**Background**

Small dairy farms with narrow barns still mix feed with a tractor and a trailed machine. That means exhaust under the roof and no room to turn. A young farm-machinery firm wants to offer them an electric self-propelled feed mixer wagon. Its first machines must be working on farms by next winter, and local dealers must be able to repair them from stocked parts. It is a middle-priced product.

**Goals**

- Hold 6.5 m³ and 2,000 kg of hay, silage and meal. Cut and mix it in half an hour, six times a day.
- Feed out to either side. On the left, also lay a strip at least 100 mm outside the wheels, passing over a kerb 400 mm high.
- Drive at 2.5 km/h or more, fully laden, on floors that fall 3%.
- Let one person on foot do everything. A lost command must stop the machine.
- Show the load to within 20 kg.
- Let a person of 120 kg step up and look inside.

**Constraints**

- Length up to 5.2 m, width up to 2.7 m with everything open, height up to 3.4 m.
- Turn within a circle of 7.5 m.
- The farm loader tips over a rim no higher than 2.6 m.
- Empty mass up to 3.6 t, for the slatted floors.
- The barns have 400 V three-phase outlets of 32 A, and beams above the alley that can carry fittings.
- Dust, manure, feed acids and hosing down.
- People beside the wagon must be kept from moving drive parts.
- 30 machines a year.
- The maker has a general farm-machinery works with cutting, forming, machining, welding and painting. Foundries, forges, plastics moulders, rubber firms and drive dealers are within reach.

---

### What the barn and the feed ask

Laden, I allow 3,250 + 2,000 = 5,250 kg, or 51.5 kN. With 3% rolling resistance and a 3% fall, the drive must push 0.06 × 51.5 = 3.1 kN. Full feed weighs 2,000 / 6.5 = 308 kg/m³, so even if it pressed like a liquid it would give only 4.7 kPa at the foot of a 1.57 m wall. The harder cases are local: a jammed auger, a door pulled through packed silage, and a tyre turned on the spot.

### Choosing the layout

| Question | Chosen | Alternative, and why it loses |
|---|---|---|
| Running gear | Two rear wheels, one driven front wheel that steers ±90° | Four wheels with 45° of lock: on the same 2,845 mm wheelbase the outer wheel path is already 2 × 2,845 / sin 45° = 8.0 m |
| Energy | Slack trailing cable from an overhead rail | Battery: 6 × 15 kW × 0.5 h = 45 kWh. At about 10 kg/kWh that adds 450 kg and makes 3.7 t |
| Mixer motor | Lying ahead of the tub, with a jointed shaft | Standing under the gearbox: the motor is 650 mm long, and the gearbox ends 330 mm above the floor |
| Weighing | Three bars between tub and frame | Cells at the wheels: they also feel driving and steering forces, and one must turn with the fork |

At 90° of lock the wagon turns about the middle of its rear axle. Its farthest point is the traction motor: √(3,242² + 370²) = 3,263 mm, so the circle is 6.5 m.

### A bowl the auger can sweep

One vertical auger cuts, lifts and throws out. Its lower end has a radius of 920 mm, which leaves about 30 mm to the wall at the doors and 70 mm at the front. Plates sloping at 50° fill the four floor corners. The walls are flat facets of 6 mm plate, folded or welded at their edges, so no large rolls or dies are needed. The facets enclose about 7.0 m³ outside. Walls, auger and corner plates take about 0.3 m³ of it.

The motor gives 15,000 W / 152.9 rad/s = 98 Nm. Through 2.7 × 18 at 90% that is 4.3 kNm at the auger and 30 rpm, and twice the torque at start. An M6 shear bolt in the shaft breaks at an estimated 650 Nm. That is 650 × 18 = 11.7 kNm at the auger, only 2.5% under the gearbox's 12, so its protection isn't shown: break tests must set the bolt's size or radius, between the start's 530 Nm and 12,000 / 18 = 667 Nm. The gearbox output carries the auger alone, so no top bearing stands in the feed.

### Getting the feed out

Left, right and rear outlets have sliding doors with 550 mm of stroke. Hydraulic cylinders suit them: they stand still under load, and five valves share one pump. A 40/25 cylinder pulls 766 mm² × 15 N/mm² = 11.5 kN. Hanging cylinders must push to shut, and a 25 mm rod 1,250 mm long buckles at about 25 kN. Line reliefs therefore hold the closing force to 5 kN. The left door has two cylinders beside its outlet, behind guards.

The rear outlet drops feed onto a cross belt that ends at the left. The belt reaches 1,168 mm from the centre and the tyre 1,020, so the strip lands 148 mm outside. The 0.75 kW drive gives 33 Nm, or 33 / 0.054 = 610 N of pull, at 1 m/s.

### One wheel that pulls and steers

| Axis | Needs | Has |
|---|---|---|
| Traction | 3.1 kN × 0.29 m = 899 Nm | 972 Nm rated, 1,750 peak; 1,440 / 52 rpm gives 3.0 km/h |
| Steering at rest | 0.7 × 12.9 kN × 0.2 m / √8 = 640 Nm | 1,030 Nm rated, 15°/s |

The 12.9 kN assumes a quarter of the laden mass on the front wheel. A ram can't simply swing a fork through 180°, so a self-locking worm motor works through a chain and a gear pair. At peak pull the ground force is 1,750 / 0.29 = 6.0 kN. It bends the 85 mm kingpin seat with 6.0 × 0.765 = 4.6 kNm, or 76 MPa. A locking assembly rated at 3,200 Nm grips the wheel hub on its axle.

With three quarters of the mass behind, each rear wheel carries 19.3 kN. Over 475 mm to the rail that is 9.2 kNm, or about 68 MPa in the 120 × 120 × 10 axle. The stub axle's 55 mm seat is worse: 19.3 × 0.095 = 1.8 kNm, or 112 MPa. S355 yields at 295 MPa or more here, but fatigue at the 1.5 mm fillets of stub and kingpin has still to be worked out.

### Keeping the scale honest

The rear bar takes 760 / 1,570 of whatever stands over the auger. Even if that were the whole laden wagon, it would be 2.5 t on a 3 t bar. Only hoses, cables and the sliding jointed shaft pass between tub and frame. Cabinet, mast, ladder and belt all hang on the tub and are tared.

### Made thirty times a year

Thirty machines don't pay for casting patterns or press tools. Plates carry their own holes and outlines from the cutting table, and long members are sawn stock.

| Pieces | Material | Process |
|---|---|---|
| Floor, walls, doors, neck, fork | S355 | laser or plasma, some folded; welded |
| Auger flights | S355, 15 mm | cut, pressed in five segments |
| Auger knives | 42CrMo4 | laser, hardened, ground |
| Counter knives | 450 HB wear steel | laser, ground |
| Rails, axle | S355 box section | sawn, drilled |
| Kingpin, housings, stub axles | S355 | turned |
| Steering gear and pinion | 42CrMo4 | turned, hobbed |
| Covers, guards, belt frame | mostly S235 | laser, folded |
| Cabinet | DC01, 2 mm | laser, folded |
| Curtains | EPDM | cut sheet |

Motors, gearboxes, wheels, bearings, cylinders, weigh bars, belt and switchgear are bought, so a dealer can stock them.

### Power, cables and stopping

All motors at rated load draw 42.5 A, so the controller slows the auger to stay within 32 A. A ball-jointed inlet on a mast follows the cable. The wagon's inlet is a 63 A type, so the trailing cable needs the matching coupler. The traction cable hangs in a loop from the neck to an arm on the fork, long enough for both locks. Hoses run under the floor.

The stop button, the handset's stop or loss of radio makes the inverters brake for 0.5 s. Then their torque is cut, the main contactors drop and the traction brake closes.

Each door also has a fixed button, through which its shutting solenoid gets its current. Neither the button nor the handset's key shuts the door alone.

### Building and servicing it

1. Weld the frame; fit the steering drive, rear wheels and power pack.
2. Lower the tub, push in the weigh bars, then fit shaft, motor and auger.
3. Raise the fork into the neck.
4. Fit doors, counter knives and belt, then cabinet and mast. The door buttons go on with belt and mast.

The shear bolt is reached by unbolting a pan, the steering chain through a screwed cover. The auger's knives are bolted on.

### Against the brief

| Target | Verdict |
|---|---|
| 6.5 m³ | met, about 6.7 |
| 2,000 kg | designed for; to be tested |
| Half-hour mix, six a day | to be tested |
| Feed to both sides; strip 100 mm outside | met, 148 mm |
| 400 mm kerb | met; lowest point outside the tyres is the ladder's foot, 451 mm |
| 2.5 km/h, 3% fall | missed as yet: at 3.0 km/h the rated torque covers a rolling resistance of only 3.5%, to be measured, with a slower gear if it is more; and grip on wet manure isn't shown |
| One person; stop on lost command | provided; to be tested |
| Load within 20 kg | to be tested |
| 120 kg on the step | designed for 1,200 N; to be tested |
| Length 5.2 m | met, 4.75 with the fork half turned, where its motor reaches farthest forward |
| Width 2.7 m | met, 2.38 with doors open |
| Height 3.4 m | met by the wagon, 3.04; that leaves 0.36 for the cable's plug, to be checked when it is chosen |
| Circle 7.5 m | met, 6.5 m |
| Rim 2.6 m | met, 2.3 m |
| Empty 3.6 t | not shown: 3,250 kg is an allowance; the parts' masses must be summed and the wagon weighed |
| 32 A outlet | by slowing the auger; to be tested |
| Guarding | rear door gap 5 mm, belt drive enclosed, doors shut only by button and key together, with two gaps still open (see below); whole machine to be assessed |
| Dust, acids, hosing | to be tested; the cabinet's fan and outlet grilles need hoods, not yet drawn |
| 30 a year | designed for, with simple welding jigs |
| Middle price | not costed |
| On farms by next winter | open; delivery times and tests have to be scheduled |

Some weak spots remain. One front wheel does all the pulling and needs a friction of 3.1 / 12.9 = 0.24, which wet manure may not give. If it slips in the laden grip test on wet manure, the rear wheels must be driven too before release: over all three wheels the need falls to 3.1 / 51.5 = 0.06, but the added drives cost mass and current. Their motors, brakes and inverters have still to be worked out, within the 350 kg that the mass allowance leaves and the outlet's 32 A; the model's rear wheels are undriven. S355 flights wear sooner than a harder plate; a wear trial must show whether they need hard-faced edges. The left door takes 18 s to open at 30 mm/s. Finally, 5 kN at a closing door still crushes, so the doors move only while a key is held. That key is on the handset, which also works out of sight of the door or with a hand in it, so a door shuts only while its fixed button is held as well. The buttons of the left and the rear door sit on the shield behind the belt, that of the right door on the mast, each about 0.9 m or more from its outlet and within reach of a spot that overlooks it. For the left door that spot lies about half a metre to the left of the button, past the wagon's corner. From straight behind the button the left outlet is hidden, and nothing but the operator's care makes him step out to watch it. Outspread arms span some 1.8 m, so the button alone would leave a hand free to reach in; the key takes that hand. A second person at the outlet is still guarded only by the operator's eyes. Both gaps stay open: before release the left door's button must move to where its outlet is in sight, and the doors need edges that stop them at a touch.

design.py (build123d, millimetres) builds the pieces and their assembly, and ends with product, the parts list, where each made piece names the folder of its shop programs. Its other words: bodies: what moves as one, the first standing still; joins: how the copies of a body hold; joints: a tree, each at 0 in the pose drawn; stops: copies that meet at the end of a range; loops: pins that close a linkage; couples: gears, screws, belts and cables; rolls: how it runs on the floor; cables: drawn only; order: each copy with the way it comes from, and how far; show: about six seconds of the product at work; along: threaded on before the wire is fixed; carries: the load of its use; yearly: how many are made in a year; spec: the ratings, loads, sizes and flows of such a product; drives: what moves each axis; tools: tool points with their payload. Part 1 of 7:

FILE: design.py
"""Electric self-propelled feed mixer wagon, 6.5 m3, three wheels, one vertical auger.

x runs rearward from the auger's axis, y to the machine's right, z up from the barn floor.
"""
from functools import cache
from math import acos, asin, atan, cos, degrees, hypot, pi, radians, sin, sqrt, tan

from build123d import *


# ---------------------------------------------------------------- sizes: tub
FLOOR, FLOOR_T, FLOOR_LIP = 730, 15, 15
UNDER = FLOOR - FLOOR_T
RIM, RIM_W, RIM_T = 2300, 40, 10
WALL, WALL_BEND = 6, 10
SIDE_LOW, SIDE_HIGH = (500, 956), (620, 1060)  # ends of the flat side, at the floor and at the rim
FACETS = (81, 66, 48, 32)  # the ways that the corner facets face, from the length of the tub
FACET_LOW, FACET_HIGH = (40, 40, 300, 230), (300, 230, 220, 200)
END_FACETS = ((14, 400), (9, 140))  # the way it faces, and the y at which it ends
RIB, RIB_AT, LONG_RIB, FLAT_RIB_X = (60, 100, 4), 260, 1800, 275  # one cross rib lies flat, so that the rear weigh bar slides out forward under it
SEAT_D, SEAT_T, SEAT_BORE, SEAT_PCD, SEAT_BOLTS = 436, 20, 313, 370, 12
PAD, PAD_HOLES, VENT = (120, 50, 10), [(-40, 0), (40, 0)], 6
TANK_V, OIL_PORT_Z, VENT_WAY = 740, 590, 120  # half full, the oil tank's level stands over the gearbox's top
FILLER_FOOT, FILLER_SLOPE, FILLER_VENTS = 950, 50, (1030, (38, 56, 124, 142))  # shed the feed from the four corners onto the flight
WALL_HOLES = [(u, v) for u in (-65, 65) for v in (1428, 1485)]

# doors; in a wall's own frame u runs along it, v up it and w out of it
SIDE_DOOR, REAR_DOOR = 481, 381  # half the width between the guides
DOOR_HIGH, DOOR_T, DOOR_PLAY, DOOR_SIDE_PLAY, KEEPER_PLAY = 820, 6, 0.5, 3, 2
SIDE_OUTLET, REAR_OUTLET, OUTLET_HIGH = 345, 320, 550
DOOR_STROKE = 550
GUIDE_T, KEEPER_T, GUIDE_DEEP, GUIDE_KNEE, GUIDE_HIGH = 8, 12, 88, 900, 1220
GUIDE_BOLTS = [*((48, 210 + 115 * k) for k in range(5)), (25, 1190)]
REAR_SILL_T, SILL_DEEP, REAR_SILL_DEEP = 8, 95, 125
CURTAIN_W, CURTAIN_T, CURTAIN_V = 80, 6, 700
CURTAIN_BOLTS = [(192 * (k - 1.5), CURTAIN_V) for k in range(4)]
HOOD_T, HOOD_HALF, HOOD_GAP = 3, 464, 50
SCALE_T, SCALE_BOLTS, SCALE_W, TICK_STEP, TICK_WIDE, TICK_LONG = 6, [(65, 820), (65, 880)], (48, 105), 50, 6, (23, 13)
POINTER_T, POINTER_IN, POINTER_TIP = 6, 57, 135  # stands out past the guide and the scale
RAM_W, RAM_SHUT, RAM_OD, RAM_BORE, RAM_ROD = 40, 700, 50, 40, 25
LEFT_RAM_U, TOP_PIN_V = 400, 1465  # the left door's two cylinders stand behind the curtain, one on each side of the outlet
RAM_GUARD_T, RAM_GUARD_V = 3, (2, 600)
CROSS_PIPE_W = CURTAIN_W - 13  # the two pipes that join these cylinders
CASING_T, CASING_FACE, CASING_GAP, CASING_V = 3, 75, 5, (5, DOOR_HIGH - 1)  # the rear door's smooth face fills the outlet cover's opening at every lift
POST_D, POST_THREAD, CASING_POSTS = 20, 20, [(u, v) for u in (-300, 300) for v in (25, 770)]  # their screws never pass the cover
OIL_PRESSURE, SHUT_PRESSURE, LEFT_PRESSURES = 150, 40, (75, 33)  # bar: the pump's; to shut the right and the rear door; to open and shut the left one. Each door shuts with 5 kN
BAR_T, BAR_HIGH, BAR_HALF, LONG_BAR_HALF = 10, 45, 340, 450  # stiffen the doors against the feed
LEFT_BARS, LOW_BARS = (60, 300, 540), (60, 165)  # under a hanging cylinder they lie below the rod's eye
RAM_PAD, RIB_LONG = (400, 160, 12), 480  # they spread the cylinder's 11 kN over the wall and the door
LUG_T, LUG_GAP, EYE_PLAY, LUG_HIGH, RIB_HIGH = 8, 26, 1.2, RAM_W - RAM_PAD[2], RAM_W - DOOR_T - DOOR_PLAY
PIN_D, PIN_HOLE, PIN_HEAD, PIN_PLAY, CLIP_GROOVE, CLIP_WIDE = 15.9, 16.2, 24, 0.5, 12, 1.5  # DIN 6799, size 12

# counter knives, as (w, v) on their facet
BLADE_U, BLADE_T, BLADE_SLOT, BLADE_SWING = -92, 10, 13, 40
BLADE_PIVOT, BLADE_CRANK, BLADE_RAM_PIN = (30, 340), (100, 365), (90, 590)
BLADE_EDGE, BLADE_LAND, BLADE_BEVEL = ((-5, 300), (-5, 70)), 2, 30
CHEEK_GAP, CHEEK_HIGH, CLEVIS = 60, 620, 32
PIVOT_D, PIVOT_HOLE, PIVOT_HEAD, PIVOT_WASHER = 24.9, 25.2, 30, (17, 30, 3)

# auger
TUBE_D, TUBE_WALL, TUBE_FOOT, TUBE_TOP, CAP_SLOPE, CAP_T = 355.6, 8, FLOOR + 10, 1860, 15, 6
PITCH, FLIGHT_T, FLIGHT_FOOT = 450, 15, FLOOR + 20
FLIGHT_EDGE = {0: 920, 90: 870, 180: 760, 270: 670, 360: 610, 450: 565, 540: 525, 630: 490, 720: 455, 765: 435, 810: 415}  # turn: radius
FLIGHT_SEAMS, SEAM_GAP = (0, 180, 360, 540, 720, 810), 0.18
FLIGHT_STATIONS = (150, 178, 215, 270, 350, 480, 700, 1000)
KNIFE_TURNS = (225, 320, 450, 585, 680)
HOLDER, KNIFE_T, KNIFE_BEVEL, KNIFE_TEETH = (170, 60, 15), 6, 20, 10
KNIFE_EDGE, KNIFE_LAND, SCALLOP_R, SCALLOP_DEEP = ((-100, -25), (170, -185)), 0.4, 14, 4
KNIFE_BOLTS = [(-55, 5), (0, 5), (55, 5)]
BRACE_TURNS, KICKER_FOOT = (100, 150), ((620, 8), (890, 28))
DRIVE_FLANGE, DRIVE_PCD, DRIVE_BOLTS, DRIVE_PILOT, LIFTING_BAR_T = 1290, 250, 10, 160, 25
DRIVE_RING_D, DRIVE_RING_T = 348, 20  # lies between the sawn ends of the skirt and the tube

# ---------------------------------------------------------------- sizes: chassis
RAIL, RAIL_Y, RAIL_Z, RAIL_FRONT, RAIL_REAR = (100, 200, 6), 420, 480, -1330, 660
RAIL_TOP = RAIL_Z + RAIL[1] / 2
BEAM_X, BEAM_TOP = RAIL_FRONT + RAIL[0] / 2, RAIL_TOP + RAIL[1]
SHAFT_Z, MOTOR_X, MOTOR_PLATE_T = 425, -1315, 12
MOTOR_FLANGE, MOTOR_PCD, MOTOR_SPIGOT = 300, 265, 230  # IEC 60072, FF265
GUARD_X, GUARD_HALF, GUARD_FLANGE, GUARD_T, PAN_T = (MOTOR_X + MOTOR_PLATE_T + 2, -215), 75, 105, 3, 2  # from the motor to over the gearbox's nose
GUARD_STRAP_X, PAN_BOLTS = (-1150, -400), [(x, y) for x in (-1220, -760, -300) for y in (-92, 92)]
WEIGH_X, WEIGH_D, SLEEVE_D, SLEEVE_LONG, WEIGH_LONG, WEIGH_PIN_HOLE = -760, 54, 76, 120, 330, 16.5
WEIGH_Z, WEIGH_GLAND = RAIL_TOP + SLEEVE_D / 2, 20
AXLE_X, AXLE, AXLE_LONG, AXLE_END = 415, (120, 120, 10), 1490, (140, 20)
AXLE_Z = RAIL_Z - RAIL[1] / 2 - AXLE[1] / 2
REAR_R, REAR_WIDE, TRACK, STUD_PCD = 330, 250, 1790, 205
NECK_HALF, NECK_T, NECK_TOP_T, COVER_T, BELLY_T, COVER_THREAD = 140, 12, 8, 3, 4, 15
NECK_IN = NECK_HALF - NECK_T
NOSE = [(-2300, 980), (-2645, 980), (-2675, 940), (-2675, 840), (-2645, 800)]
NECK_TOP = [NOSE[0], (-1700, 835), (BEAM_X + RAIL[0] / 2, 835)]
NECK_BELLY = [(-2330, 800), (-1730, 615), (-1490, 615)]
TOP_START, CHAIN_WINDOW = 115, ((290, 515), (-75, 75))  # down the neck's slope
CHAIN_COVER, CHAIN_SCREWS = (4, 585), [(x, y) for x in (145, 335, 525) for y in (-100, 100)]
HEEL_X, HEEL_Z, TIE_Z = -1420, RAIL_TOP + 4, RAIL_TOP + 12  # the neck's heel pulls on the bottom wall of the front beam
NECK_CABLE_HOLE, BELLY_GLAND_X, NECK_EARTHS = (-1590, -85), -2020, [(-1520, 84), (-1380, 60)]
NECK_HOLE_D, BELLY_GLAND, LEG_EARTH = 64, (20, 28, 13), (-60, 193)  # the gland's thread, length and cable
CABLE_ARM_T, ARM_CLIP, ARM_CLIP_DIP, CROWN_CLIP = 8, (213, 706), 45, (-55, 94)  # hold the traction cable on the fork

# steering and front wheel
STEER_X, STEER_STOP = -2430, 91  # the stops stand one degree behind the limit switches
BEARINGS = {"30211": (55, 100, 22.75, 21, 18), "30208": (40, 80, 19.75, 18, 16), "32017": (85, 130, 29, 29, 22), "32012": (60, 95, 23, 23, 17.5)}  # ISO 355: d, D, T, B, C
SHELF_Z, SHELF_T, DECK_Z = 800, 10, 920
HOUSING_D, HOUSING_FOOT, HOUSING_FLANGE_T, HOUSING_PCD, NIPPLE_AT = 125, 750, 14, 158, (210, 766)
LOW_BEARING_Z, HIGH_BEARING_Z, CHAIN_Z, CHAIN_WIDE = 765, 953, 824, 11
MODULE, GEAR_TEETH, CLUSTER_TEETH, SHIFT, BACKLASH, PRESSURE_ANGLE = 5, 46, 15, 0.3, 0.2, 20
GEAR_Z, GEAR_WIDE, GEAR_HUB, GEAR_HUB_D, GEAR_SEAT, GEAR_SCREW_Z = 848, 50, 67, 120, 84.96, 58  # the gear slides on, 85 H8/f7, and ends 5 under the upper housing
CLUSTER_X, PINION_AT = STEER_X + MODULE * (GEAR_TEETH + CLUSTER_TEETH) / 2, (-1877, -34)
CLUSTER_Z, CLUSTER_LONG, CLUSTER_HUB_D, BUSH, CLUSTER_SPIGOT = 812.1, 104, 60, (30, 34, 26, 42, 2), 24  # ISO 3547 flanged bush
CHAIN_PITCH, CHAIN_PINS, CHAIN_CLIP, BIG_TEETH, SMALL_TEETH = 19.05, 22.7, 4.6, 30, 13  # ISO 606 12B-1: width over the pins, and more at the joining link
STEER_BOLTS, CHAIN_TAKE_UP, WORM_CENTRES = [(-105, -70), (-105, 100), (105, -70), (105, -10)], 12, 75
STEER_WASHER = (8.4, 21, 4)  # DIN 7349, bridges the slot in the steering motor's flange
STEER_FRAME_D, STEER_FLANGE_D, STEER_FRAME_X = 156, 120, (124, 362)  # IEC frame 80 with a B14 flange, from the pinion's axis
STOP_R, STOP_T, STOP_HALF, STOP_Z = 122, 20, 25, (740, 760)  # the traction cable passes under the stop
SWITCH_Y, SWITCH_HOLES = 111, [(-14, 0), (14, 0)]
FRONT_R, FRONT_WIDE, FRONT_PCD, FRONT_AXLE_D, FRONT_AXLE_Y, AXLE_THREAD = 290, 200, 140, 45, (-206, 375), 25
CROWN_LOW, CROWN_TOP, CROWN_HALF, CROWN_T, LEG_Y, LEG_T = 600, 720, 100, 10, 125, 30
LEG_BOLTS = [(x, z) for x in (-52.5, 52.5) for z in (-52.5, 52.5)]  # UCF 209
TRACTION_Y, TRACTION_LEAN, TORQUE_ARM = 305, 32, (50, 190)
TORQUE_BUSH, ARM_PLATE_Y, END_WASHER = (30, 60, 50), 221, (13, 56, 6)  # the torque arm's eye rides in rubber on a welded pin
HUB_Y, HUB_CLAMP, HUB_BODY_D = (-55, 32), (FRONT_AXLE_D, 75, 64), 120  # a keyless locking assembly grips hub and axle
AXLE_KEY, KINGPIN_KEY = (14, 9, 100), (22, 14, 63)  # DIN 6885

# belt
BELT_X, BELT_GAP, BELT_WIDE, BELT_T, BELT_SIDE_T = 1052, 566, 550, 4, 12
BELT_MID, BELT_BACK = BELT_X + BELT_GAP / 2, BELT_X + BELT_GAP
ROLLER_Z, ROLLER_D, ROLLER_LONG, IDLER_Y = 570, 108, 556, -1110
DRIVER_Y, ROLLER_SHAFT_D, ROLLER_SHAFT_X, ROLLER_KEY, ROLLER_KEY_X, ROLLER_THREAD = 480, 25, (1000, 1768), (8, 7, 60), 1708, 18
IDLER_FLATS, IDLER_SLOT_PLAY, IDLER_END_PLAY = 15, 0.4, 1.5  # the spindle's flats ride in the tensioning slots, and their shoulders hold it between the sides
BELT_SIDE_Z, BELT_GEAR_X, BELT_ARM = (470, 675), 1723, 110
SHIELD_T, SHIELD_Z, SHIELD_BOLTS = 3, 655, (-1040, -800, -560)
STRIP = ((-585, 690), (-795, 1385))
HANGER_T, HANGER_BOLTS = 12, [(BELT_MID + 215 * k, 440) for k in (-1, 0, 1)]  # two arms from the tub's ribs run under both sides
TIE, TIE_AT = (40, 40, 3), (-950, 550)
SHELL_D, SHELL_WALL, CROWN, CROWN_FLAT = 88.9, 4, 1, 186  # both rollers are crowned, and the driver is lagged
SKIRT_T, SKIRT_WIDE, SKIRT_GAP, SKIRT_END = 3, 58, 3, 400
PLOUGH_T, PLOUGH_Y, PLOUGH_GAP, PLOUGH_WINDOW = 4, (90, 280), 1.5, ((210, 280), (505, 550))  # the plough shuts its windows off from the nip, 200 further on
TROUGH_Y, LID_Y, LID_LOW, LID_BOLTS = (324, 600), (410, 600), 615, (440, 570)  # they shut the driven end in
SHIELD_TOP, SHIELD_Y, COVER_LUG_Y, COVER_BOLT = 1306, (-620, 405), -480, 100  # the return and the cover keep arms from the rear outlet
ROLLER_BEARING_BOLTS = [(0, side * 49.5) for side in (-1, 1)]  # two-bolt flange of size 205

# ladder, cabinet and mast
LADDER_FACING, LADDER_OUT, LADDER_SIDE, LADDER_HALF = 48, 1610, 487, 232
STILE, STILE_FOOT, STILE_KNEE, STILE_LEAN, STILE_BEND = (30, 30, 2), 455, 1985, 19, 90
RUNGS, PLATFORM_Z, PLATFORM_DEEP, PLATFORM_T, KICK = (470, 770, 1070), 1085, 410, 4, 70
LADDER_BOLTS = [side * LADDER_HALF + along for side in (-1, 1) for along in (-50, 50)]
STILE_TUBE, TIE_BAND, TUBE_TIES = (STILE[0], 2, 390), (8, 1.5), (1200, 1400)  # a plastic tube is tied to the front stile
CABINET_X, CABINET_Z, CABINET_HALF, CABINET_DEEP, CABINET_HIGH, CABINET_T = -1490, 1083, 295, 295, 990, 2
CABINET_BOLTS, PLATE_STUDS = ([(side * y, z) for z in (47, 943) for side in (-1, 1)] for y in (180, 240))
LEDGE, RESISTOR_BOLTS = (100, 40, 8), [(-1410, 1190), (-1410, 1500)]
DOOR_FACE, CABINET_LIP, GASKET_T = -CABINET_DEEP - 5, 20, 4.5  # the shut door squeezes its gasket to 3
PANEL_FACE, PANEL_T = -20, 6
CONTROLS = {"Main switch": (140, 437), "Weight display": (45, 422), "Reset button": (124, 345), "Stop button": (45, 302)}
LOCK_AT, HINGE_AT, HINGE_Z, LEAF_T, CABINET_SWING = (258, 472), (-286, -308), (330, 830), 6, 188
BUFFER, BUFFER_AT, BUFFER_TAB = (40, 40), (66, 540), (40, 8)  # meets the open door's sheet before the handles reach the ladder
FAN_AT, OUTLET_AT, GRILLE = (-145, 147), (-145, 820), (236, 256)
INVERTERS = {"Mixer inverter": [(150, 700)], "Drive inverter": [(-30, 790), (-150, 790)], "Mains filter": [(-110, 590)]}
INVERTER_SIZES = {"Mixer inverter": (200, 360, 200), "Drive inverter": (95, 200, 160), "Mains filter": (250, 85, 90)}
DIN_Y, DIN_LONG, DIN_Z = 25, 460, (425, 265, 125)
DIN_GEAR = {  # rail, y of each, (wide, high, deep)
    "Circuit breaker": (0, (228, 173, -178), (54, 85, 70)), "Motor protector": (0, (123, 77), (45, 90, 80)),
    "Main contactor": (0, (26, -30), (55, 122, 120)), "Contactor": (0, (-81, -127), (45, 85, 90)),
    "Controller": (1, (170,), (130, 100, 75)), "Safety relay": (1, (75,), (45, 100, 110)), "Radio receiver": (1, (5,), (70, 90, 60)),
    "Weighing amplifier": (1, (-80,), (70, 90, 60)), "Power supply": (1, (-160,), (60, 120, 115)), "Terminal strip": (2, (15,), (380, 55, 45))}
ENTRY_AT, ENTRY_HOLES, ENTRY_CABLES = (-150, 0), [23 * (k - 6) for k in (*range(13), 7.5, 10.5)], (18, 13, 10, 5, 5, 10, 10, 6, 10, 8, 5, 8, 21, 5, 5)
PLATE_EARTH, DOOR_EARTH, FLOOR_EARTH, SUPPORT_EARTH = (190, 55), (-60, 260), (-200, 258), (NECK_EARTHS[1][0], 1075)
SUPPORT_Y, SUPPORT_T, SUPPORT_Z = 300, 6, (1010, 2070)
MAST_AT, MAST, MAST_Z, STRAP_Z, STRAP_BOLTS = (-1680, 600), (40, 40, 3), (760, 2370), (1050, RIM + 10), (-1510, -1475)
CLAMP_Z, CLAMP_BOLTS = (1560, 1950), (1610, 1900)
ARM_D, ARM_WALL, ARM_FOOT, ARM_KNEES, ARM_TOP, ARM_BEND, HEAD_AT = 42, 3, 1600, (2000, 2520), 2740, 130, (-1525, 800)
HEAD_Z, HEAD_T, HEAD_BOLTS = 2655, 10, [(x, z) for x in (-45, 45) for z in (-62, 62)]
BUTTON_Y, BUTTON_Z, BUTTON_EAR, BUTTON_BOLTS = (-865, -960), (1090, 1300), 4, [(0, -51), (0, 51)]  # for the left and the rear door on the far shield, for the right door on the mast
PACK_AT, PACK_BOLTS = (-1240, -485, BEAM_TOP + 10), [(55, -25), (55, 25)]
BOX_X, BOX, BOX_EARS, BOX_CORNERS = -1215, (170, 120, 60), [(0, -72), (0, 72)], [(x, y) for x in (-76, 76) for y in (-51, 51)]
BOARD, BOARD_HOLES, BOARD_Z = (110, 76, 1.6), [(x, y) for x in (-50, 50) for y in (-33, 33)], 12
BOARD_TERMINALS = [(-20, -32), (20, -32), (22.5, 32), (-22.5, 32)]  # three weigh bars, then the amplifier

# turned pieces, as (radius, z); a third number rounds that corner, and each seal climbs a lead-in of 20 degrees, DIN 3760
STUB_SEAT = AXLE_LONG / 2 + AXLE_END[1] - TRACK / 2
HUB_NUT, KINGPIN_NUT = (40, 58, 9), (55, 75, 11)  # KM 8 and KM 11, DIN 981
HUB_WASHER, KINGPIN_WASHER, TAB_T = (50, 62, 6, 13), (67, 81, 8, 17), 2.5  # MB 8 A and MB 11 A: ring, over the tabs, inner tab's width, tabs
HUB_NUT_Z, STUB_SLOT, KINGPIN_SLOT = 29.75, (7, 3.5, 28), (9, 4, 28)  # for the inner tabs: wide, deep, long
STUB_AXLE = [(34, -162), (35, -161), (35, STUB_SEAT), (47, STUB_SEAT), (47, -117), (35, -117, 3), (35, -99.4), (33.4, -95), (27.5, -95, 1.5), (27.5, -65), (20, 0), (20, 25), (19, 26),
             (18.5, 26), (18.5, 30), (20, 30), (20, 46.5), (18.5, 48)]  # bearings 30211 and 30208, thread M40 x 1.5
KINGPIN = [(49, CROWN_LOW), (50, CROWN_LOW + 1), (50, LOW_BEARING_Z - 4.4), (48.4, LOW_BEARING_Z), (GEAR_SEAT / 2, LOW_BEARING_Z, 1.5), (GEAR_SEAT / 2, 913), (40.5, 918), (29.99, 918, 1.5),
           (29.99, 948), (29, 949), (25.5, 949), (25.5, HIGH_BEARING_Z), (27.5, HIGH_BEARING_Z), (27.5, 967), (25.5, 969)]  # bearings 32017 and 32012, thread M55 x 2
LOWER_HOUSING = ([(93, HOUSING_FOOT), (94, HOUSING_FOOT + 1), (94, SHELF_Z), (62.5, SHELF_Z), (62.5, 809), (61.5, 810)],
                 [(66, HOUSING_FOOT), (64.97, HOUSING_FOOT + 1), (64.97, 794), (58.5, 794), (58.5, 810)])  # outside, bore
UPPER_HOUSING = ([(61.5, DECK_Z), (62.5, DECK_Z + 1), (62.5, 930), (94, 930), (94, 944), (62.5, 944), (62.5, 962), (61.5, 963)],
                 [(42.5, DECK_Z), (42.5, 930), (47.47, 930), (47.47, 962), (48.5, 963)])
CLUSTER_BORE = [(BUSH[1] / 2 + 0.8, 0), (BUSH[1] / 2, 1), (BUSH[1] / 2, CLUSTER_LONG - 1), (BUSH[1] / 2 + 0.8, CLUSTER_LONG)]  # 34 H7 for the bushes, ISO 3547
CLUSTER_PIN = [(CLUSTER_SPIGOT / 2 - 1, SHELF_Z + 1), (CLUSTER_SPIGOT / 2 - 0.03, SHELF_Z + 2), (CLUSTER_SPIGOT / 2 - 0.03, SHELF_Z + SHELF_T), (BUSH[0] / 2 - 0.5, SHELF_Z + SHELF_T),
               (BUSH[0] / 2 - 0.03, SHELF_Z + SHELF_T + 1), (BUSH[0] / 2 - 0.03, DECK_Z + 24), (BUSH[0] / 2 - 1, DECK_Z + 25)]
FRONT_HUB = ([(44, HUB_Y[0]), (45, HUB_Y[0] + 1), (45, -40), (88, -40), (88, -20), (HUB_BODY_D / 2, -20), (HUB_BODY_D / 2, HUB_Y[1] - 1), (HUB_BODY_D / 2 - 1, HUB_Y[1])],
             [(23.5, HUB_Y[0]), (22.52, HUB_Y[0] + 1), (22.52, HUB_Y[1] - HUB_CLAMP[2]), (37.52, HUB_Y[1] - HUB_CLAMP[2]), (37.52, HUB_Y[1] - 1), (38.5, HUB_Y[1])])
PIN_SPIGOT, PIN_SHOULDER = 20, ARM_PLATE_Y - TORQUE_BUSH[2] / 2 - LEG_Y - LEG_T
PIN_END = PIN_SHOULDER + TORQUE_BUSH[2] - 1
TORQUE_PIN = [(PIN_SPIGOT / 2 - 1, -24), (PIN_SPIGOT / 2 - 0.1, -23), (PIN_SPIGOT / 2 - 0.1, 0), (25, 0), (25, PIN_SHOULDER), (TORQUE_BUSH[0] / 2 - 0.03, PIN_SHOULDER, 1.5),
              (TORQUE_BUSH[0] / 2 - 0.03, PIN_END - 1), (TORQUE_BUSH[0] / 2 - 1, PIN_END)]  # from the outer face of the leg
WEIGH_SLEEVE = ([(SLEEVE_D / 2, 0), (SLEEVE_D / 2, SLEEVE_LONG)], [(28.2, 0), (27.2, 1), (27.2, SLEEVE_LONG - 1), (28.2, SLEEVE_LONG)])  # takes a 54 mm weigh bar

UP, DOWN, FRONT, REAR, LEFT, RIGHT = (0, 0, 1), (0, 0, -1), (-1, 0, 0), (1, 0, 0), (0, -1, 0), (0, 1, 0)
BASE = (Align.CENTER, Align.CENTER, Align.MIN)


# ---------------------------------------------------------------- frames and shared features
def polar(radius, angle):
    return radius * cos(radians(angle)), radius * sin(radians(angle))


def bolt_circle(pcd, count, start=0):
    return [polar(pcd / 2, start + 360 * k / count) for k in range(count)]


def between(a, b, share):
    return tuple(p + (q - p) * share for p, q in zip(a, b))


def frame(origin, x=REAR, z=UP):
    return Location(Plane(origin, x_dir=x, z_dir=z))


def facing(origin, z):
    """The place of a screw or pin whose head looks along z."""
    return Location(Plane(origin, z_dir=z))


def in_product(place, point):
    return (place * Pos(*point)).position


def way_in_product(place, way):
    return in_product(place, way) - place.position


def side_view(y):
    """For a plate drawn in (x, z); its thickness runs to the left from y."""
    return frame((0, y, 0), REAR, LEFT)


def end_view(x):
    """For a plate drawn in (y, z); its thickness runs to the rear from x."""
    return frame((x, 0, 0), RIGHT, REAR)


def edge_view(u):
    """For a plate that stands on a wall, drawn in (w, v); its thickness runs from u to smaller u."""
    return frame((u, 0, 0), UP, FRONT)


def outline(points, radius=0, mode=Mode.ADD):
    """A polygon in the open sketch; a third number rounds that corner."""
    corners = [p[:2] for p in points]
    if sum(a[0] * b[1] - a[1] * b[0] for a, b in zip(corners, corners[1:] + corners[:1])) < 0:
        corners.reverse()
    face = Face(Wire.make_polygon(corners))
    for p in points:
        if r := p[2] if len(p) > 2 else radius:
            face = face.fillet_2d(r, [face.vertices().sort_by_distance((*p[:2], 0))[0]])
    add(face, mode=mode)


def holes(d, points):
    with Locations(*points):
        Circle(d / 2, mode=Mode.SUBTRACT)


def bore(d, places, depth):
    """Holes from each place, down its z."""
    with Locations(*places):
        Cylinder(d / 2, depth, align=(Align.CENTER, Align.CENTER, Align.MAX), mode=Mode.SUBTRACT)


def blind_thread(d, core, places, depth):
    """Tapped holes from each place, down its z, with the tap drill's deeper hole and point."""
    tip = depth + d / 2
    with Locations(*places):
        add(turned([(d / 2, 0), (d / 2, -depth), (core / 2, -depth), (core / 2, -tip), (0, -tip - 0.3 * core)]), mode=Mode.SUBTRACT)


def block(x, y, z, radius=0, about=Axis.Z, mode=Mode.ADD):
    """A box between the given pairs, with the edges along one axis rounded."""
    solid = Solid.make_box(x[1] - x[0], y[1] - y[0], z[1] - z[0], Plane((x[0], y[0], z[0])))
    add(solid.fillet(radius, solid.edges().filter_by(about)) if radius else solid, mode=mode)


def rod(d, start, end, mode=Mode.ADD):
    way = Vector(end) - Vector(start)
    add(Solid.make_cylinder(d / 2, way.length, Plane(start, z_dir=way)), mode=mode)


def plate(points, thickness, drilled=(), radius=0):
    """A flat plate on z = 0; drilled lists (diameter, points)."""
    with BuildPart() as part:
        with BuildSketch():
            outline(points, radius)
            for d, at in drilled:
                holes(d, at)
        extrude(amount=thickness)
    return part.part


def oblong(x0, x1, y0, y1):
    return [(x0, y0), (x1, y0), (x1, y1), (x0, y1)]


def turned(outside, inside=None):
    """A body about z from (radius, z) points: solid, or round the bore given."""
    back = inside[::-1] if inside else [(0, z) for r, z in (outside[-1], outside[0]) if r]
    with BuildPart() as part:
        with BuildSketch(Plane.XZ):
            outline([*outside, *back])
        revolve(axis=Axis.Z)
    return part.part


def box_tube(section, length):
    """A length of hollow section along z, about its middle."""
    wide, high, wall = section
    with BuildPart() as part:
        with BuildSketch():
            RectangleRounded(wide, high, 2 * wall)
            RectangleRounded(wide - 2 * wall, high - 2 * wall, wall, mode=Mode.SUBTRACT)
        extrude(amount=length / 2, both=True)
    return part.part


def round_tube(d, wall, length):
    with BuildPart() as part:
        with BuildSketch():
            Circle(d / 2)
            Circle(d / 2 - wall, mode=Mode.SUBTRACT)
        extrude(amount=length)
    return part.part


def folded(path, thickness, radius):
    """The section of a folded sheet, in the open sketch: the metal lies left of the path."""
    points = [Vector(p) for p in path]
    ways = [(b - a).normalized() for a, b in zip(points, points[1:])]
    near, far = [], []
    for p, before, after in zip(points, ways[:1] + ways, ways + ways[-1:]):
        q = p + Vector(UP).cross(before + after) * thickness / (1 + before.dot(after))
        turn = before.cross(after).Z
        radii = (0, 0) if abs(turn) < 1e-9 else (radius + thickness, radius) if turn > 0 else (radius, radius + thickness)
        near.append((p.X, p.Y, radii[0]))
        far.append((q.X, q.Y, radii[1]))
    outline(near + far[::-1])


def bevel(edge, land, angle, thickness):
    """Grinds a cutting edge on the open part: the metal lies left of the edge and rises from the land."""
    a, b = Vector(edge[0]), Vector(edge[1])
    way, run = (b - a).normalized(), thickness / tan(radians(angle))
    with BuildSketch(Plane(a - way * 60, x_dir=Vector(UP).cross(way), z_dir=way)) as wedge:
        outline([(0, land), (run, land + thickness), (-10, land + thickness), (-10, land)])
    extrude(wedge.sketch, (b - a).length + 120, mode=Mode.SUBTRACT)


def keyway(key, shaft_d, z):
    """The round-ended pocket for a parallel key, on the +x side of a shaft along z."""
    wide, high, long = key
    with BuildSketch(Plane((shaft_d / 2 - 0.6 * high, 0, z), x_dir=UP, z_dir=REAR)) as pocket:
        SlotOverall(long, wide)
    extrude(pocket.sketch, high, mode=Mode.SUBTRACT)


def slot_middle(slot, face):
    """A tab washer's slot is of full width from the face of the bearing on, and runs out at the shaft's end."""
    wide, _, long = slot
    return face + (long - wide) / 2


def tab_slot(slot, thread_d, face):
    wide, deep, long = slot
    with BuildSketch(Plane((thread_d / 2 - deep, 0, slot_middle(slot, face)), x_dir=UP, z_dir=REAR)) as pocket:
        SlotOverall(long, wide)
    extrude(pocket.sketch, 2 * deep, mode=Mode.SUBTRACT)


def keyed_bore(key, shaft_d, z0, z1):
    rod(shaft_d + 0.04, (0, 0, z0), (0, 0, z1), Mode.SUBTRACT)
    block((0, key_top(key, shaft_d)), (-key[0] / 2 - 0.02, key[0] / 2 + 0.02), (z0, z1), mode=Mode.SUBTRACT)


def key_top(key, shaft_d):
    return shaft_d / 2 + 0.4 * key[1] + 0.2


def key_place(key, shaft_d, z):
    return frame((shaft_d / 2 - 0.6 * key[1], 0, z), UP, REAR)


def spur_teeth(teeth, shift):
    """The section of an involute gear; one tooth looks along x."""
    angle, pitch = radians(PRESSURE_ANGLE), MODULE * teeth / 2
    base, tip = pitch * cos(angle), tip_radius(teeth, shift)
    root, thick = tip - 2.25 * MODULE, MODULE * (pi / 2 + 2 * shift * tan(angle)) - BACKLASH
    involute = []  # radius, and half the angle that the tooth fills there
    for n in range(6):
        r, = between([root + MODULE / 2], [tip], (n / 5) ** 1.5)
        roll = acos(base / r)
        involute.append((r, thick / 2 / pitch + tan(angle) - angle - tan(roll) + roll))
    fillet = [(root + MODULE * up, involute[0][1] + MODULE * out / root) for up, out in ((0, 0.35), (0.14, 0.115 - 0.04 * shift), (0.5, 0))]

    def flank(points, side, k):
        return [polar(r, 360 * k / teeth + side * degrees(half)) for r, half in points]

    with BuildSketch() as section:
        with BuildLine():
            for k in range(teeth):
                for side in (-1, 1):
                    ThreePointArc(flank(fillet, side, k))
                    Spline(flank(involute, side, k))
                RadiusArc(flank(involute, -1, k)[-1], flank(involute, 1, k)[-1], -tip)
                RadiusArc(flank(fillet, 1, k)[0], flank(fillet, -1, k + 1)[0], -root)
        make_face()
    return section.sketch


def tip_radius(teeth, shift):
    return MODULE * (teeth / 2 + 1 + shift)


# ---------------------------------------------------------------- the shape of the tub
def tub_section(start, lengths, z):
    """The corners of the wall's outer face at one height, anticlockwise from the rear door."""
    quarter = [start]
    for way, length in zip(FACETS, lengths):
        x, y = quarter[-1]
        quarter.append((x + length * sin(radians(way)), y - length * cos(radians(way))))
    for way, end in END_FACETS:
        x, y = quarter[-1]
        quarter.append((x + (y - end) * tan(radians(way)), end))
    half = quarter[-2::-1] + [(-x, y) for x, y in quarter]
    return [Vector(x, y, z) for x, y in half + [(x, -y) for x, y in half[::-1]]]


LOW, HIGH = tub_section(SIDE_LOW, FACET_LOW, FLOOR), tub_section(SIDE_HIGH, FACET_HIGH, RIM)
KNIFE_FACET, RIGHT_FACET, TANK_FACET, NOSE_FACET, VALVE_FACET, LEFT_FACET, CORNER_FACET, REAR_FACET = 2, 5, 9, 12, 15, 19, 22, 25


def facet(k):
    """The outer face of the wall from corner k to the next: x along the floor, y up the wall, z outward."""
    a, b = LOW[k % len(LOW)], LOW[(k + 1) % len(LOW)]
    return Plane((a + b) / 2, x_dir=b - a, z_dir=(b - a).cross(HIGH[k % len(LOW)] - a))


def wall_reach(start, way):
    """How far it is from a point outside the tub to its wall."""
    planes = [facet(k) for k in range(len(LOW))]
    return max((p.origin - Vector(start)).dot(p.z_dir) / p.z_dir.dot(Vector(way)) for p in planes if p.z_dir.dot(Vector(way)) < -1e-6)


def crease(k, bent, gap):
    """Where the flats end on each side of corner k: at a bend, or at a seam whose inner edges meet."""
    low, high = LOW[k % len(LOW)], HIGH[k % len(LOW)]
    along, before, after = (high - low).normalized(), facet(k - 1).z_dir, facet(k).z_dir
    angle = before.get_angle(after)
    back = (WALL + WALL_BEND * bent) * tan(radians(angle / 2)) + gap * (not bent)
    steps = before.cross(along) * back, along.cross(after) * back
    rise = [-step.Z / along.Z for step in steps]
    return [(low + step + along * (max(rise) if bent else own), high + step + along * (min(rise) if bent else own)) for step, own in zip(steps, rise)], along, angle


def wall_panel(first, last, gap=0.05):
    """The wall from facet first to facet last, folded from one plate."""
    with BuildPart() as part:
        for k in range(first, last + 1):
            inward = facet(k).z_dir * -WALL
            (_, start), _, _ = crease(k, k > first, gap)
            (end, _), along, angle = crease(k + 1, k < last, gap)
            extrude(Face(Wire.make_polygon([*start, *end[::-1]])), WALL, dir=inward)
            if k < last:
                edge = Face(Wire.make_polygon([*end, end[1] + inward, end[0] + inward]))
                revolve(edge, Axis(end[0] - facet(k).z_dir * (WALL + WALL_BEND), along), angle)
    return part.part


def tub_plan(corners, grown=0):
    face = Face(Wire.make_polygon([(p.X, p.Y) for p in corners]))
    return Face(face.outer_wire().offset_2d(grown, kind=Kind.INTERSECTION)) if grown else face


def lean(k):
    return -facet(k).z_dir.Z / facet(k).y_dir.Z


LEFT_WALL, RIGHT_WALL, REAR_WALL = (Location(facet(k)) for k in (LEFT_FACET, RIGHT_FACET, REAR_FACET))
DOORS = [(LEFT_WALL, SIDE_DOOR), (RIGHT_WALL, SIDE_DOOR), (REAR_WALL, REAR_DOOR)]
HALF_TURN, HERE = Rot(0, 0, 180), Location()
KNIFE_WALLS = [turn * Location(facet(KNIFE_FACET)) * Pos(BLADE_U, 0, 0) for turn in (HALF_TURN, HERE)]
LADDER = Rot(0, 0, LADDER_FACING - 90) * Pos(-LADDER_SIDE, -LADDER_OUT, 0)
RIM_BOLTS = [tuple(in_product(LADDER, (x, wall_reach(in_product(LADDER, (x, 0, RIM)), way_in_product(LADDER, RIGHT)) - 29, 0)))[:2] for x in LADDER_BOLTS]
CABINET = Pos(CABINET_X, 0, CABINET_Z)
OPEN_DOOR = CABINET * Pos(*HINGE_AT, 0) * Rot(0, 0, CABINET_SWING) * Pos(*HINGE_AT, 0).inverse()
BUFFER_SEAT = OPEN_DOOR * frame((DOOR_FACE - BUFFER[1], *BUFFER_AT), RIGHT, REAR)
FORK = Pos(STEER_X, 0, 0)
CLUSTER, PINION = Pos(CLUSTER_X, 0, 0), Pos(*PINION_AT, SHELF_Z)
NECK_SLOPE = frame((NOSE[0][0], 0, NOSE[0][1]), (NECK_TOP[1][0] - NOSE[0][0], 0, NECK_TOP[1][1] - NOSE[0][1]), (NOSE[0][1] - NECK_TOP[1][1], 0, NECK_TOP[1][0] - NOSE[0][0]))
FRONT_AXIS = frame((STEER_X, 0, FRONT_R), REAR, RIGHT)
REAR_AXES = [frame((AXLE_X, side * TRACK / 2, REAR_R), REAR, (0, side, 0)) for side in (-1, 1)]
ROLLER_AXIS = frame((0, DRIVER_Y, ROLLER_Z), UP, REAR)
WEIGH_BARS = [frame((WEIGH_X, -350, WEIGH_Z), REAR, LEFT), frame((WEIGH_X, 350, WEIGH_Z), FRONT, RIGHT), frame((RAIL_REAR - SLEEVE_LONG, 0, WEIGH_Z), RIGHT, REAR)]


# ---------------------------------------------------------------- tub
@cache
def make_floor_half():
    with BuildPart() as part:
        with BuildSketch():
            add(tub_plan(LOW, FLOOR_LIP))
            outline(oblong(-2 * LOW[0].X, LOW[0].X, 0, SIDE_LOW[1]), mode=Mode.INTERSECT)  # flush at the doors
            Circle(SEAT_BORE / 2, mode=Mode.SUBTRACT)
            holes(25, [polar(FILLER_VENTS[0], way) for way in FILLER_VENTS[1]])  # vent and drain the hollows under the fillers
        extrude(amount=FLOOR_T / 2, both=True)
    return part.part


@cache
def make_gearbox_seat():
    with BuildPart() as part:
        with BuildSketch():
            Circle(SEAT_D / 2)
            Circle(SEAT_BORE / 2, mode=Mode.SUBTRACT)
            holes(16, bolt_circle(SEAT_PCD, SEAT_BOLTS, 15))  # M16
        extrude(amount=SEAT_T)
    return part.part


@cache
def make_long_rib():
    return box_tube(RIB, LONG_RIB)


@cache
def make_cross_rib():
    with BuildPart() as part:
        add(box_tube(RIB, 2 * RIB_AT - RIB[0]))
        bore(VENT, [facing((0, RIB[1] / 2, 0), RIGHT)], RIB[2])
    return part.part


def door_panel(k, half):
    with BuildPart() as part:
        add(wall_panel(k, k))
        with BuildSketch(facet(k)):
            outline([(-half, -10), (half, -10), (half, OUTLET_HIGH, 40), (-half, OUTLET_HIGH, 40)])
        extrude(amount=-WALL, mode=Mode.SUBTRACT)
    return part.part


@cache
def make_side_panel():
    with BuildPart() as part:
        add(door_panel(LEFT_FACET, SIDE_OUTLET))
        bore(10, [LEFT_WALL * Pos(*at, 0) for at in WALL_HOLES], WALL)  # for plug welds, where the wall has a cylinder's pad
    return part.part


@cache
def make_rear_panel():
    return door_panel(REAR_FACET, REAR_OUTLET)


@cache
def make_front_panel():
    return wall_panel(NOSE_FACET - 1, NOSE_FACET + 1, -0.4)  # reaches the edges that the corner panels have for the rear


@cache
def make_corner_panel():
    return wall_panel(LEFT_FACET + 1, REAR_FACET - 1)


@cache
def make_knife_panel():
    with BuildPart() as part:
        add(wall_panel(0, RIGHT_FACET - 1))
        with BuildSketch(facet(KNIFE_FACET)):
            outline(oblong(BLADE_U - BLADE_SLOT / 2, BLADE_U + BLADE_SLOT / 2, 55, 370), 4)
        extrude(amount=-WALL, mode=Mode.SUBTRACT)
    return part.part


def filler_plane(k):
    """The underside of the filler before facet k: x along the floor, y up the slope, z into the tub."""
    way = facet(k).x_dir.cross(Vector(UP))
    foot = facet(k).origin + way * (FILLER_FOOT - facet(k).origin.dot(way))
    return Plane(foot, x_dir=-facet(k).x_dir, z_dir=Vector(UP) * cos(radians(FILLER_SLOPE)) - way * sin(radians(FILLER_SLOPE)))


def filler(k):
    """Fits the floor and the seven facets about facet k."""
    face = Face.make_rect(RIM, RIM, filler_plane(k)).split(Plane.XY.offset(FLOOR + 0.05))
    for n in range(k - 3, k + 4):
        face = face.split(facet(n).offset(-WALL - 0.15), Keep.BOTTOM)
    return plate([tuple(filler_plane(k).to_local_coords(edge @ 0))[:2] for edge in face.outer_wire().order_edges()], WALL)


@cache
def make_corner_filler():
    return filler(CORNER_FACET)


@cache
def make_knife_filler():
    with BuildPart() as part:
        add(filler(KNIFE_FACET))
        block((-BLADE_U - BLADE_SLOT / 2, -BLADE_U + BLADE_SLOT / 2), (80, RIM), (0, WALL), 4, mode=Mode.SUBTRACT)
    return part.part


@cache
def make_pocket_cheek():
    """Shuts the hollow under the filler on one side of the counter knife."""
    wall = facet(KNIFE_FACET)
    sides = [wall.offset(-WALL - 0.05), Plane.XY.offset(FLOOR + 0.05), filler_plane(KNIFE_FACET).offset(-0.05)]
    corners = [wall.to_local_coords(a.intersect(b).position) for a, b in zip(sides, sides[1:] + sides[:1])]
    return plate([(p.Z, p.Y) for p in corners], WALL)


def rim_quarter(end):
    with BuildPart() as part:
        with BuildSketch():
            add(tub_plan(HIGH, RIM_W))
            add(tub_plan(HIGH), mode=Mode.SUBTRACT)
            outline(oblong(0, end * RIM, 0, RIM), mode=Mode.INTERSECT)
        extrude(amount=RIM_T / 2, both=True)
    return part.part


@cache
def make_front_rim():
    with BuildPart() as part:
        add(rim_quarter(-1))
        bore(8, [(x, -y, RIM_T / 2) for x, y in RIM_BOLTS], RIM_T)  # M8, for the ladder's head
    return part.part


@cache
def make_rear_rim():
    return rim_quarter(1)


@cache
def make_wall_pad():
    return plate(oblong(-PAD[0] / 2, PAD[0] / 2, -PAD[1] / 2, PAD[1] / 2), PAD[2], [(8, PAD_HOLES)], 5)  # M8


@cache
def make_weigh_saddle():
    top = UNDER - WEIGH_Z
    return plate([(-65, top), (-55, -55, 45), (55, -55, 45), (65, top)], 12, [(SLEEVE_D + 0.2, [(0, 0)])])


@cache
def make_sleeve_arch():
    """Holds a sleeve down on the frame, over a web of the box section."""
    r = SLEEVE_D / 2
    with BuildPart() as part:
        with BuildSketch():
            outline([(-70, -r), (70, -r), (55, 55, 45), (-55, 55, 45)])
            outline(oblong(-24, 24, -r, 0), mode=Mode.SUBTRACT)
            Circle(r + 0.1, mode=Mode.SUBTRACT)
        extrude(amount=12)
    return part.part


@cache
def make_weigh_sleeve():
    with BuildPart() as part:
        add(turned(*WEIGH_SLEEVE))
        bore(WEIGH_PIN_HOLE, [facing((SLEEVE_D / 2, 0, SLEEVE_LONG / 2), REAR)], SLEEVE_D)
    return part.part


# ---------------------------------------------------------------- doors
@cache
def make_door_guide():
    edge = [(0, 0), (GUIDE_DEEP, 0), (GUIDE_DEEP, GUIDE_KNEE), (45, GUIDE_HIGH, 8), (0, GUIDE_HIGH)]
    return plate(edge, GUIDE_T, [(11, GUIDE_BOLTS), (6, SCALE_BOLTS)])  # M6 for the scale


@cache
def make_door_keeper():
    inner = DOOR_PLAY + DOOR_T + KEEPER_PLAY
    return plate([(inner, 2), (CURTAIN_W - 8, 2), (CURTAIN_W - 8, GUIDE_KNEE), (43, GUIDE_HIGH, 8), (inner, GUIDE_HIGH)], KEEPER_T, [(10, GUIDE_BOLTS)])  # M10


def sill(k, half, thickness, deep, drilled=()):
    wide = half + 2 * GUIDE_T
    return plate([(-wide, thickness * lean(k)), (wide, thickness * lean(k)), (wide, deep, 6), (-wide, deep, 6)], thickness, drilled)


PORT_OUT = 36
HOSE_HOLES = [(-LEFT_RAM_U - PORT_OUT, RAM_W + side * 17) for side in (-1, 1)]


@cache
def make_side_sill():
    return sill(LEFT_FACET, SIDE_DOOR, FLOOR_T, SILL_DEEP, [(22, HOSE_HOLES)])


@cache
def make_rear_sill():
    return sill(REAR_FACET, REAR_DOOR, REAR_SILL_T, REAR_SILL_DEEP)


@cache
def make_side_door():
    return plate(oblong(DOOR_SIDE_PLAY - SIDE_DOOR, SIDE_DOOR - DOOR_SIDE_PLAY, 0, DOOR_HIGH), DOOR_T, radius=5)


@cache
def make_rear_door():
    return plate(oblong(DOOR_SIDE_PLAY - REAR_DOOR, REAR_DOOR - DOOR_SIDE_PLAY, 0, DOOR_HIGH), DOOR_T, radius=5)


def door_bar(half):
    return plate([(-half, 0), (half, 0), (half, 15), (half - 60, BAR_HIGH, 40), (60 - half, BAR_HIGH, 40), (-half, 15)], BAR_T)


@cache
def make_door_bar():
    return door_bar(BAR_HALF)


@cache
def make_long_door_bar():
    return door_bar(LONG_BAR_HALF)

@cache
def make_ram_guard():
    """Keeps the feed off a cylinder of the left door."""
    front, cheek = CURTAIN_W - 8.5, SIDE_OUTLET + 2
    with BuildPart() as part:
        with BuildSketch():
            folded([(SIDE_DOOR - KEEPER_T, front), (cheek, front), (cheek, DOOR_PLAY + DOOR_T + KEEPER_PLAY + 1)], RAM_GUARD_T, 3)
        extrude(amount=RAM_GUARD_V[1] - RAM_GUARD_V[0])
    return part.part


@cache
def make_door_casing():
    """Rides on the rear door and shuts in its ribs, bars and rod, so that no edge passes the outlet cover."""
    half, (low, high), edge, corner = REAR_DOOR - KEEPER_T - CASING_GAP, CASING_V, DOOR_PLAY + DOOR_T + 0.5, 2 * CASING_T + 2
    with BuildPart() as part:
        with BuildSketch(Plane.XZ.offset(corner - high)):
            folded([(half, edge), (half, CASING_FACE), (-half, CASING_FACE), (-half, edge)], CASING_T, 3)
        extrude(amount=high - corner - low)
        with BuildSketch(Plane.YZ):
            folded([(high, edge), (high, CASING_FACE), (low, CASING_FACE)], CASING_T, 3)
        extrude(amount=half - corner, both=True)
        room = RAM_OD / 2 + 3
        block((-room, room + 2), (high - CASING_T, high), (-10, RAM_W + room), 8, Axis.Y, Mode.SUBTRACT)  # round the cylinder's barrel and its pipe
        bore(9, [(*at, CASING_FACE) for at in CASING_POSTS], CASING_T)
    return part.part


POST_LONG = CASING_FACE - CASING_T - DOOR_PLAY - DOOR_T


@cache
def make_casing_post():
    with BuildPart() as part:
        rod(POST_D, (0, 0, 0), (0, 0, POST_LONG))
        blind_thread(8, 6.8, [Pos(0, 0, POST_LONG)], POST_THREAD)  # M8
    return part.part


def hood(length):
    face = DOOR_PLAY + DOOR_T
    with BuildPart() as part:
        with BuildSketch():
            folded([(face, DOOR_HIGH - 2), (face, DOOR_HIGH - 25), (CURTAIN_W + 5, CURTAIN_V + 24)], HOOD_T, 5)
        extrude(amount=length)
    return part.part


@cache
def make_door_hood():
    return hood(2 * HOOD_HALF)


@cache
def make_half_hood():
    return hood(HOOD_HALF - HOOD_GAP)


@cache
def make_door_rib():
    """A lug for the rod's eye that runs on beside the cylinder."""
    top = RIB_HIGH + 18
    return plate([(0, -26), (top, -18, 16), (top, 60, 40), (12, RIB_LONG, 6), (0, RIB_LONG)], LUG_T, [(PIN_HOLE, [(RIB_HIGH, 0)])])


@cache
def make_ram_lug():
    top = LUG_HIGH + 18
    return plate([(0, -26), (top, -18, 16), (top, 18, 16), (0, 26)], LUG_T, [(PIN_HOLE, [(LUG_HIGH, 0)])])


@cache
def make_ram_pad():
    wide, high, thick = RAM_PAD
    return plate(oblong(-wide / 2, wide / 2, -high / 2, high / 2), thick, [(12, [(0, 25 - high / 2)])], 25)  # vent


def pin_tip(grip):
    r, near = PIN_D / 2, -grip - PIN_PLAY
    far = near - CLIP_WIDE
    return [(r - 1, far - 3.5), (r, far - 2.5), (r, far), (CLIP_GROOVE / 2, far), (CLIP_GROOVE / 2, near), (r, near)]


def pin_head(shank, head):
    return [(shank / 2, 0), (head / 2, 0), (head / 2, 3), (head / 2 - 1, 4)]


def pin_profile(grip):
    return pin_tip(grip) + pin_head(PIN_D, PIN_HEAD)


SHORT_GRIP, LONG_GRIP = LUG_GAP + 2 * LUG_T, CHEEK_GAP + 2 * LUG_T
PIVOT_GRIP = LONG_GRIP + PIVOT_WASHER[2]
PIVOT_PROFILE = [*pin_tip(PIVOT_GRIP), (PIN_D / 2, -LONG_GRIP), (PIVOT_D / 2 - 1, -LONG_GRIP), (PIVOT_D / 2, 1 - LONG_GRIP), *pin_head(PIVOT_D, PIVOT_HEAD)]


@cache
def make_lug_pin():
    return turned(pin_profile(SHORT_GRIP))


@cache
def make_long_pin():
    return turned(pin_profile(LONG_GRIP))


@cache
def make_clevis_pin():
    return turned(pin_profile(CLEVIS))


@cache
def make_pivot_pin():
    return turned(PIVOT_PROFILE)


@cache
def make_curtain_bar():
    return plate(oblong(5 - SIDE_DOOR, SIDE_DOOR - 5, CURTAIN_V - 22, CURTAIN_V + 18), 8, [(8, CURTAIN_BOLTS)])  # M8


@cache
def make_curtain():
    return plate(oblong(2 - SIDE_DOOR, SIDE_DOOR - 2, 12, CURTAIN_V + 18), CURTAIN_T, [(9, CURTAIN_BOLTS)])


@cache
def make_door_scale():
    """Its ticks are cut right through, so that paint doesn't fill them and they show from both sides"""
    end = SCALE_W[1] - SCALE_T
    with BuildPart() as part:
        add(plate(oblong(*SCALE_W, DOOR_HIGH - 25, DOOR_HIGH + DOOR_STROKE + 20), SCALE_T, [(6.6, SCALE_BOLTS)], 6))
        with BuildSketch():
            for k in range(DOOR_STROKE // TICK_STEP + 1):
                long = TICK_LONG[k % 2]
                with Locations((end - long / 2, DOOR_HIGH + POINTER_T / 2 + k * TICK_STEP)):
                    SlotOverall(long, TICK_WIDE)
        extrude(amount=SCALE_T, mode=Mode.SUBTRACT)
    return part.part


@cache
def make_door_pointer():
    """Lies on a door's top edge."""
    return plate([(-20, DOOR_PLAY), (20, DOOR_PLAY), (9, POINTER_TIP, 8), (-9, POINTER_TIP, 8)], POINTER_T)


# ---------------------------------------------------------------- counter knives
@cache
def make_knife_cheek():
    edge = [(0, 30), (25, 30, 10), (58, 300, 40), (58, 440, 40), (116, 560, 30), (116, CHEEK_HIGH), (0, CHEEK_HIGH)]
    return plate(edge, LUG_T, [(PIVOT_HOLE, [BLADE_PIVOT]), (PIN_HOLE, [BLADE_RAM_PIN])])


@cache
def make_knife_cap():
    return plate([(-55, 0), (55, 0), (55, 125, 15), (-55, 125, 15)], 6)


@cache
def make_counter_knife():
    with BuildPart() as part:
        with BuildSketch():
            outline([*BLADE_EDGE, (62, 72, 15), (70, 300, 60), (122, 342, 18), (122, 388, 18), (8, 364, 20)])
            holes(25, [BLADE_PIVOT])  # reamed
            holes(16, [BLADE_CRANK])  # reamed
        extrude(amount=BLADE_T)
        bevel(BLADE_EDGE, BLADE_LAND, BLADE_BEVEL, BLADE_T)
    return part.part


KNIFE_SPACER = (32, 3, (CHEEK_GAP - BLADE_T - EYE_PLAY) / 2)


@cache
def make_knife_spacer():
    return round_tube(*KNIFE_SPACER)


# ---------------------------------------------------------------- auger: a right-hand helix that turns clockwise, seen from above
RISE = PITCH / (2 * pi)
CAP_PLANE = Pos(0, 0, TUBE_TOP) * Rot(0, CAP_SLOPE, 0)


def flight_half(radius):
    """Half the upright thickness of the flight."""
    return FLIGHT_T / 2 * hypot(1, RISE / radius)


def flight_height(turn):
    return FLIGHT_FOOT + PITCH * turn / 360


def flight_radius(turn):
    low, high = max(t for t in FLIGHT_EDGE if t <= turn), min(t for t in FLIGHT_EDGE if t > turn)
    return between([FLIGHT_EDGE[low]], [FLIGHT_EDGE[high]], (turn - low) / (high - low))[0]


def flight_skin(side):
    return Edge.make_spline([(r, 0, side * flight_half(r)) for r in FLIGHT_STATIONS])


def screwed(low, high, start, end):
    """What lies between two radial lines as they rise along the helix."""
    section = Face(Wire([low, Edge.make_line(low @ 1, high @ 1), high, Edge.make_line(high @ 0, low @ 0)]))
    place = Rot(0, 0, start) * Pos(0, 0, PITCH * start / 360)
    return Solid.sweep(place * section, place * Edge.make_helix(PITCH, PITCH * (end - start) / 360, 500), is_frenet=True)


def flight_plan(k):
    start, end = FLIGHT_SEAMS[k:k + 2]
    stations = ((start, SEAM_GAP / 2), ((start + end) // 2, 0), (end, -SEAM_GAP / 2))
    inner = [polar(r := TUBE_D / 2 + SEAM_GAP, turn - start + degrees(gap / r)) for turn, gap in stations]
    outer = [polar(r := FLIGHT_EDGE[turn], turn - start + degrees(gap / r)) for turn, gap in stations]
    with BuildSketch() as plan:
        with BuildLine():
            Line(inner[0], outer[0])
            ThreePointArc(*outer)
            Line(outer[2], inner[2])
            ThreePointArc(*inner[::-1])
        make_face()
    return plan.sketch
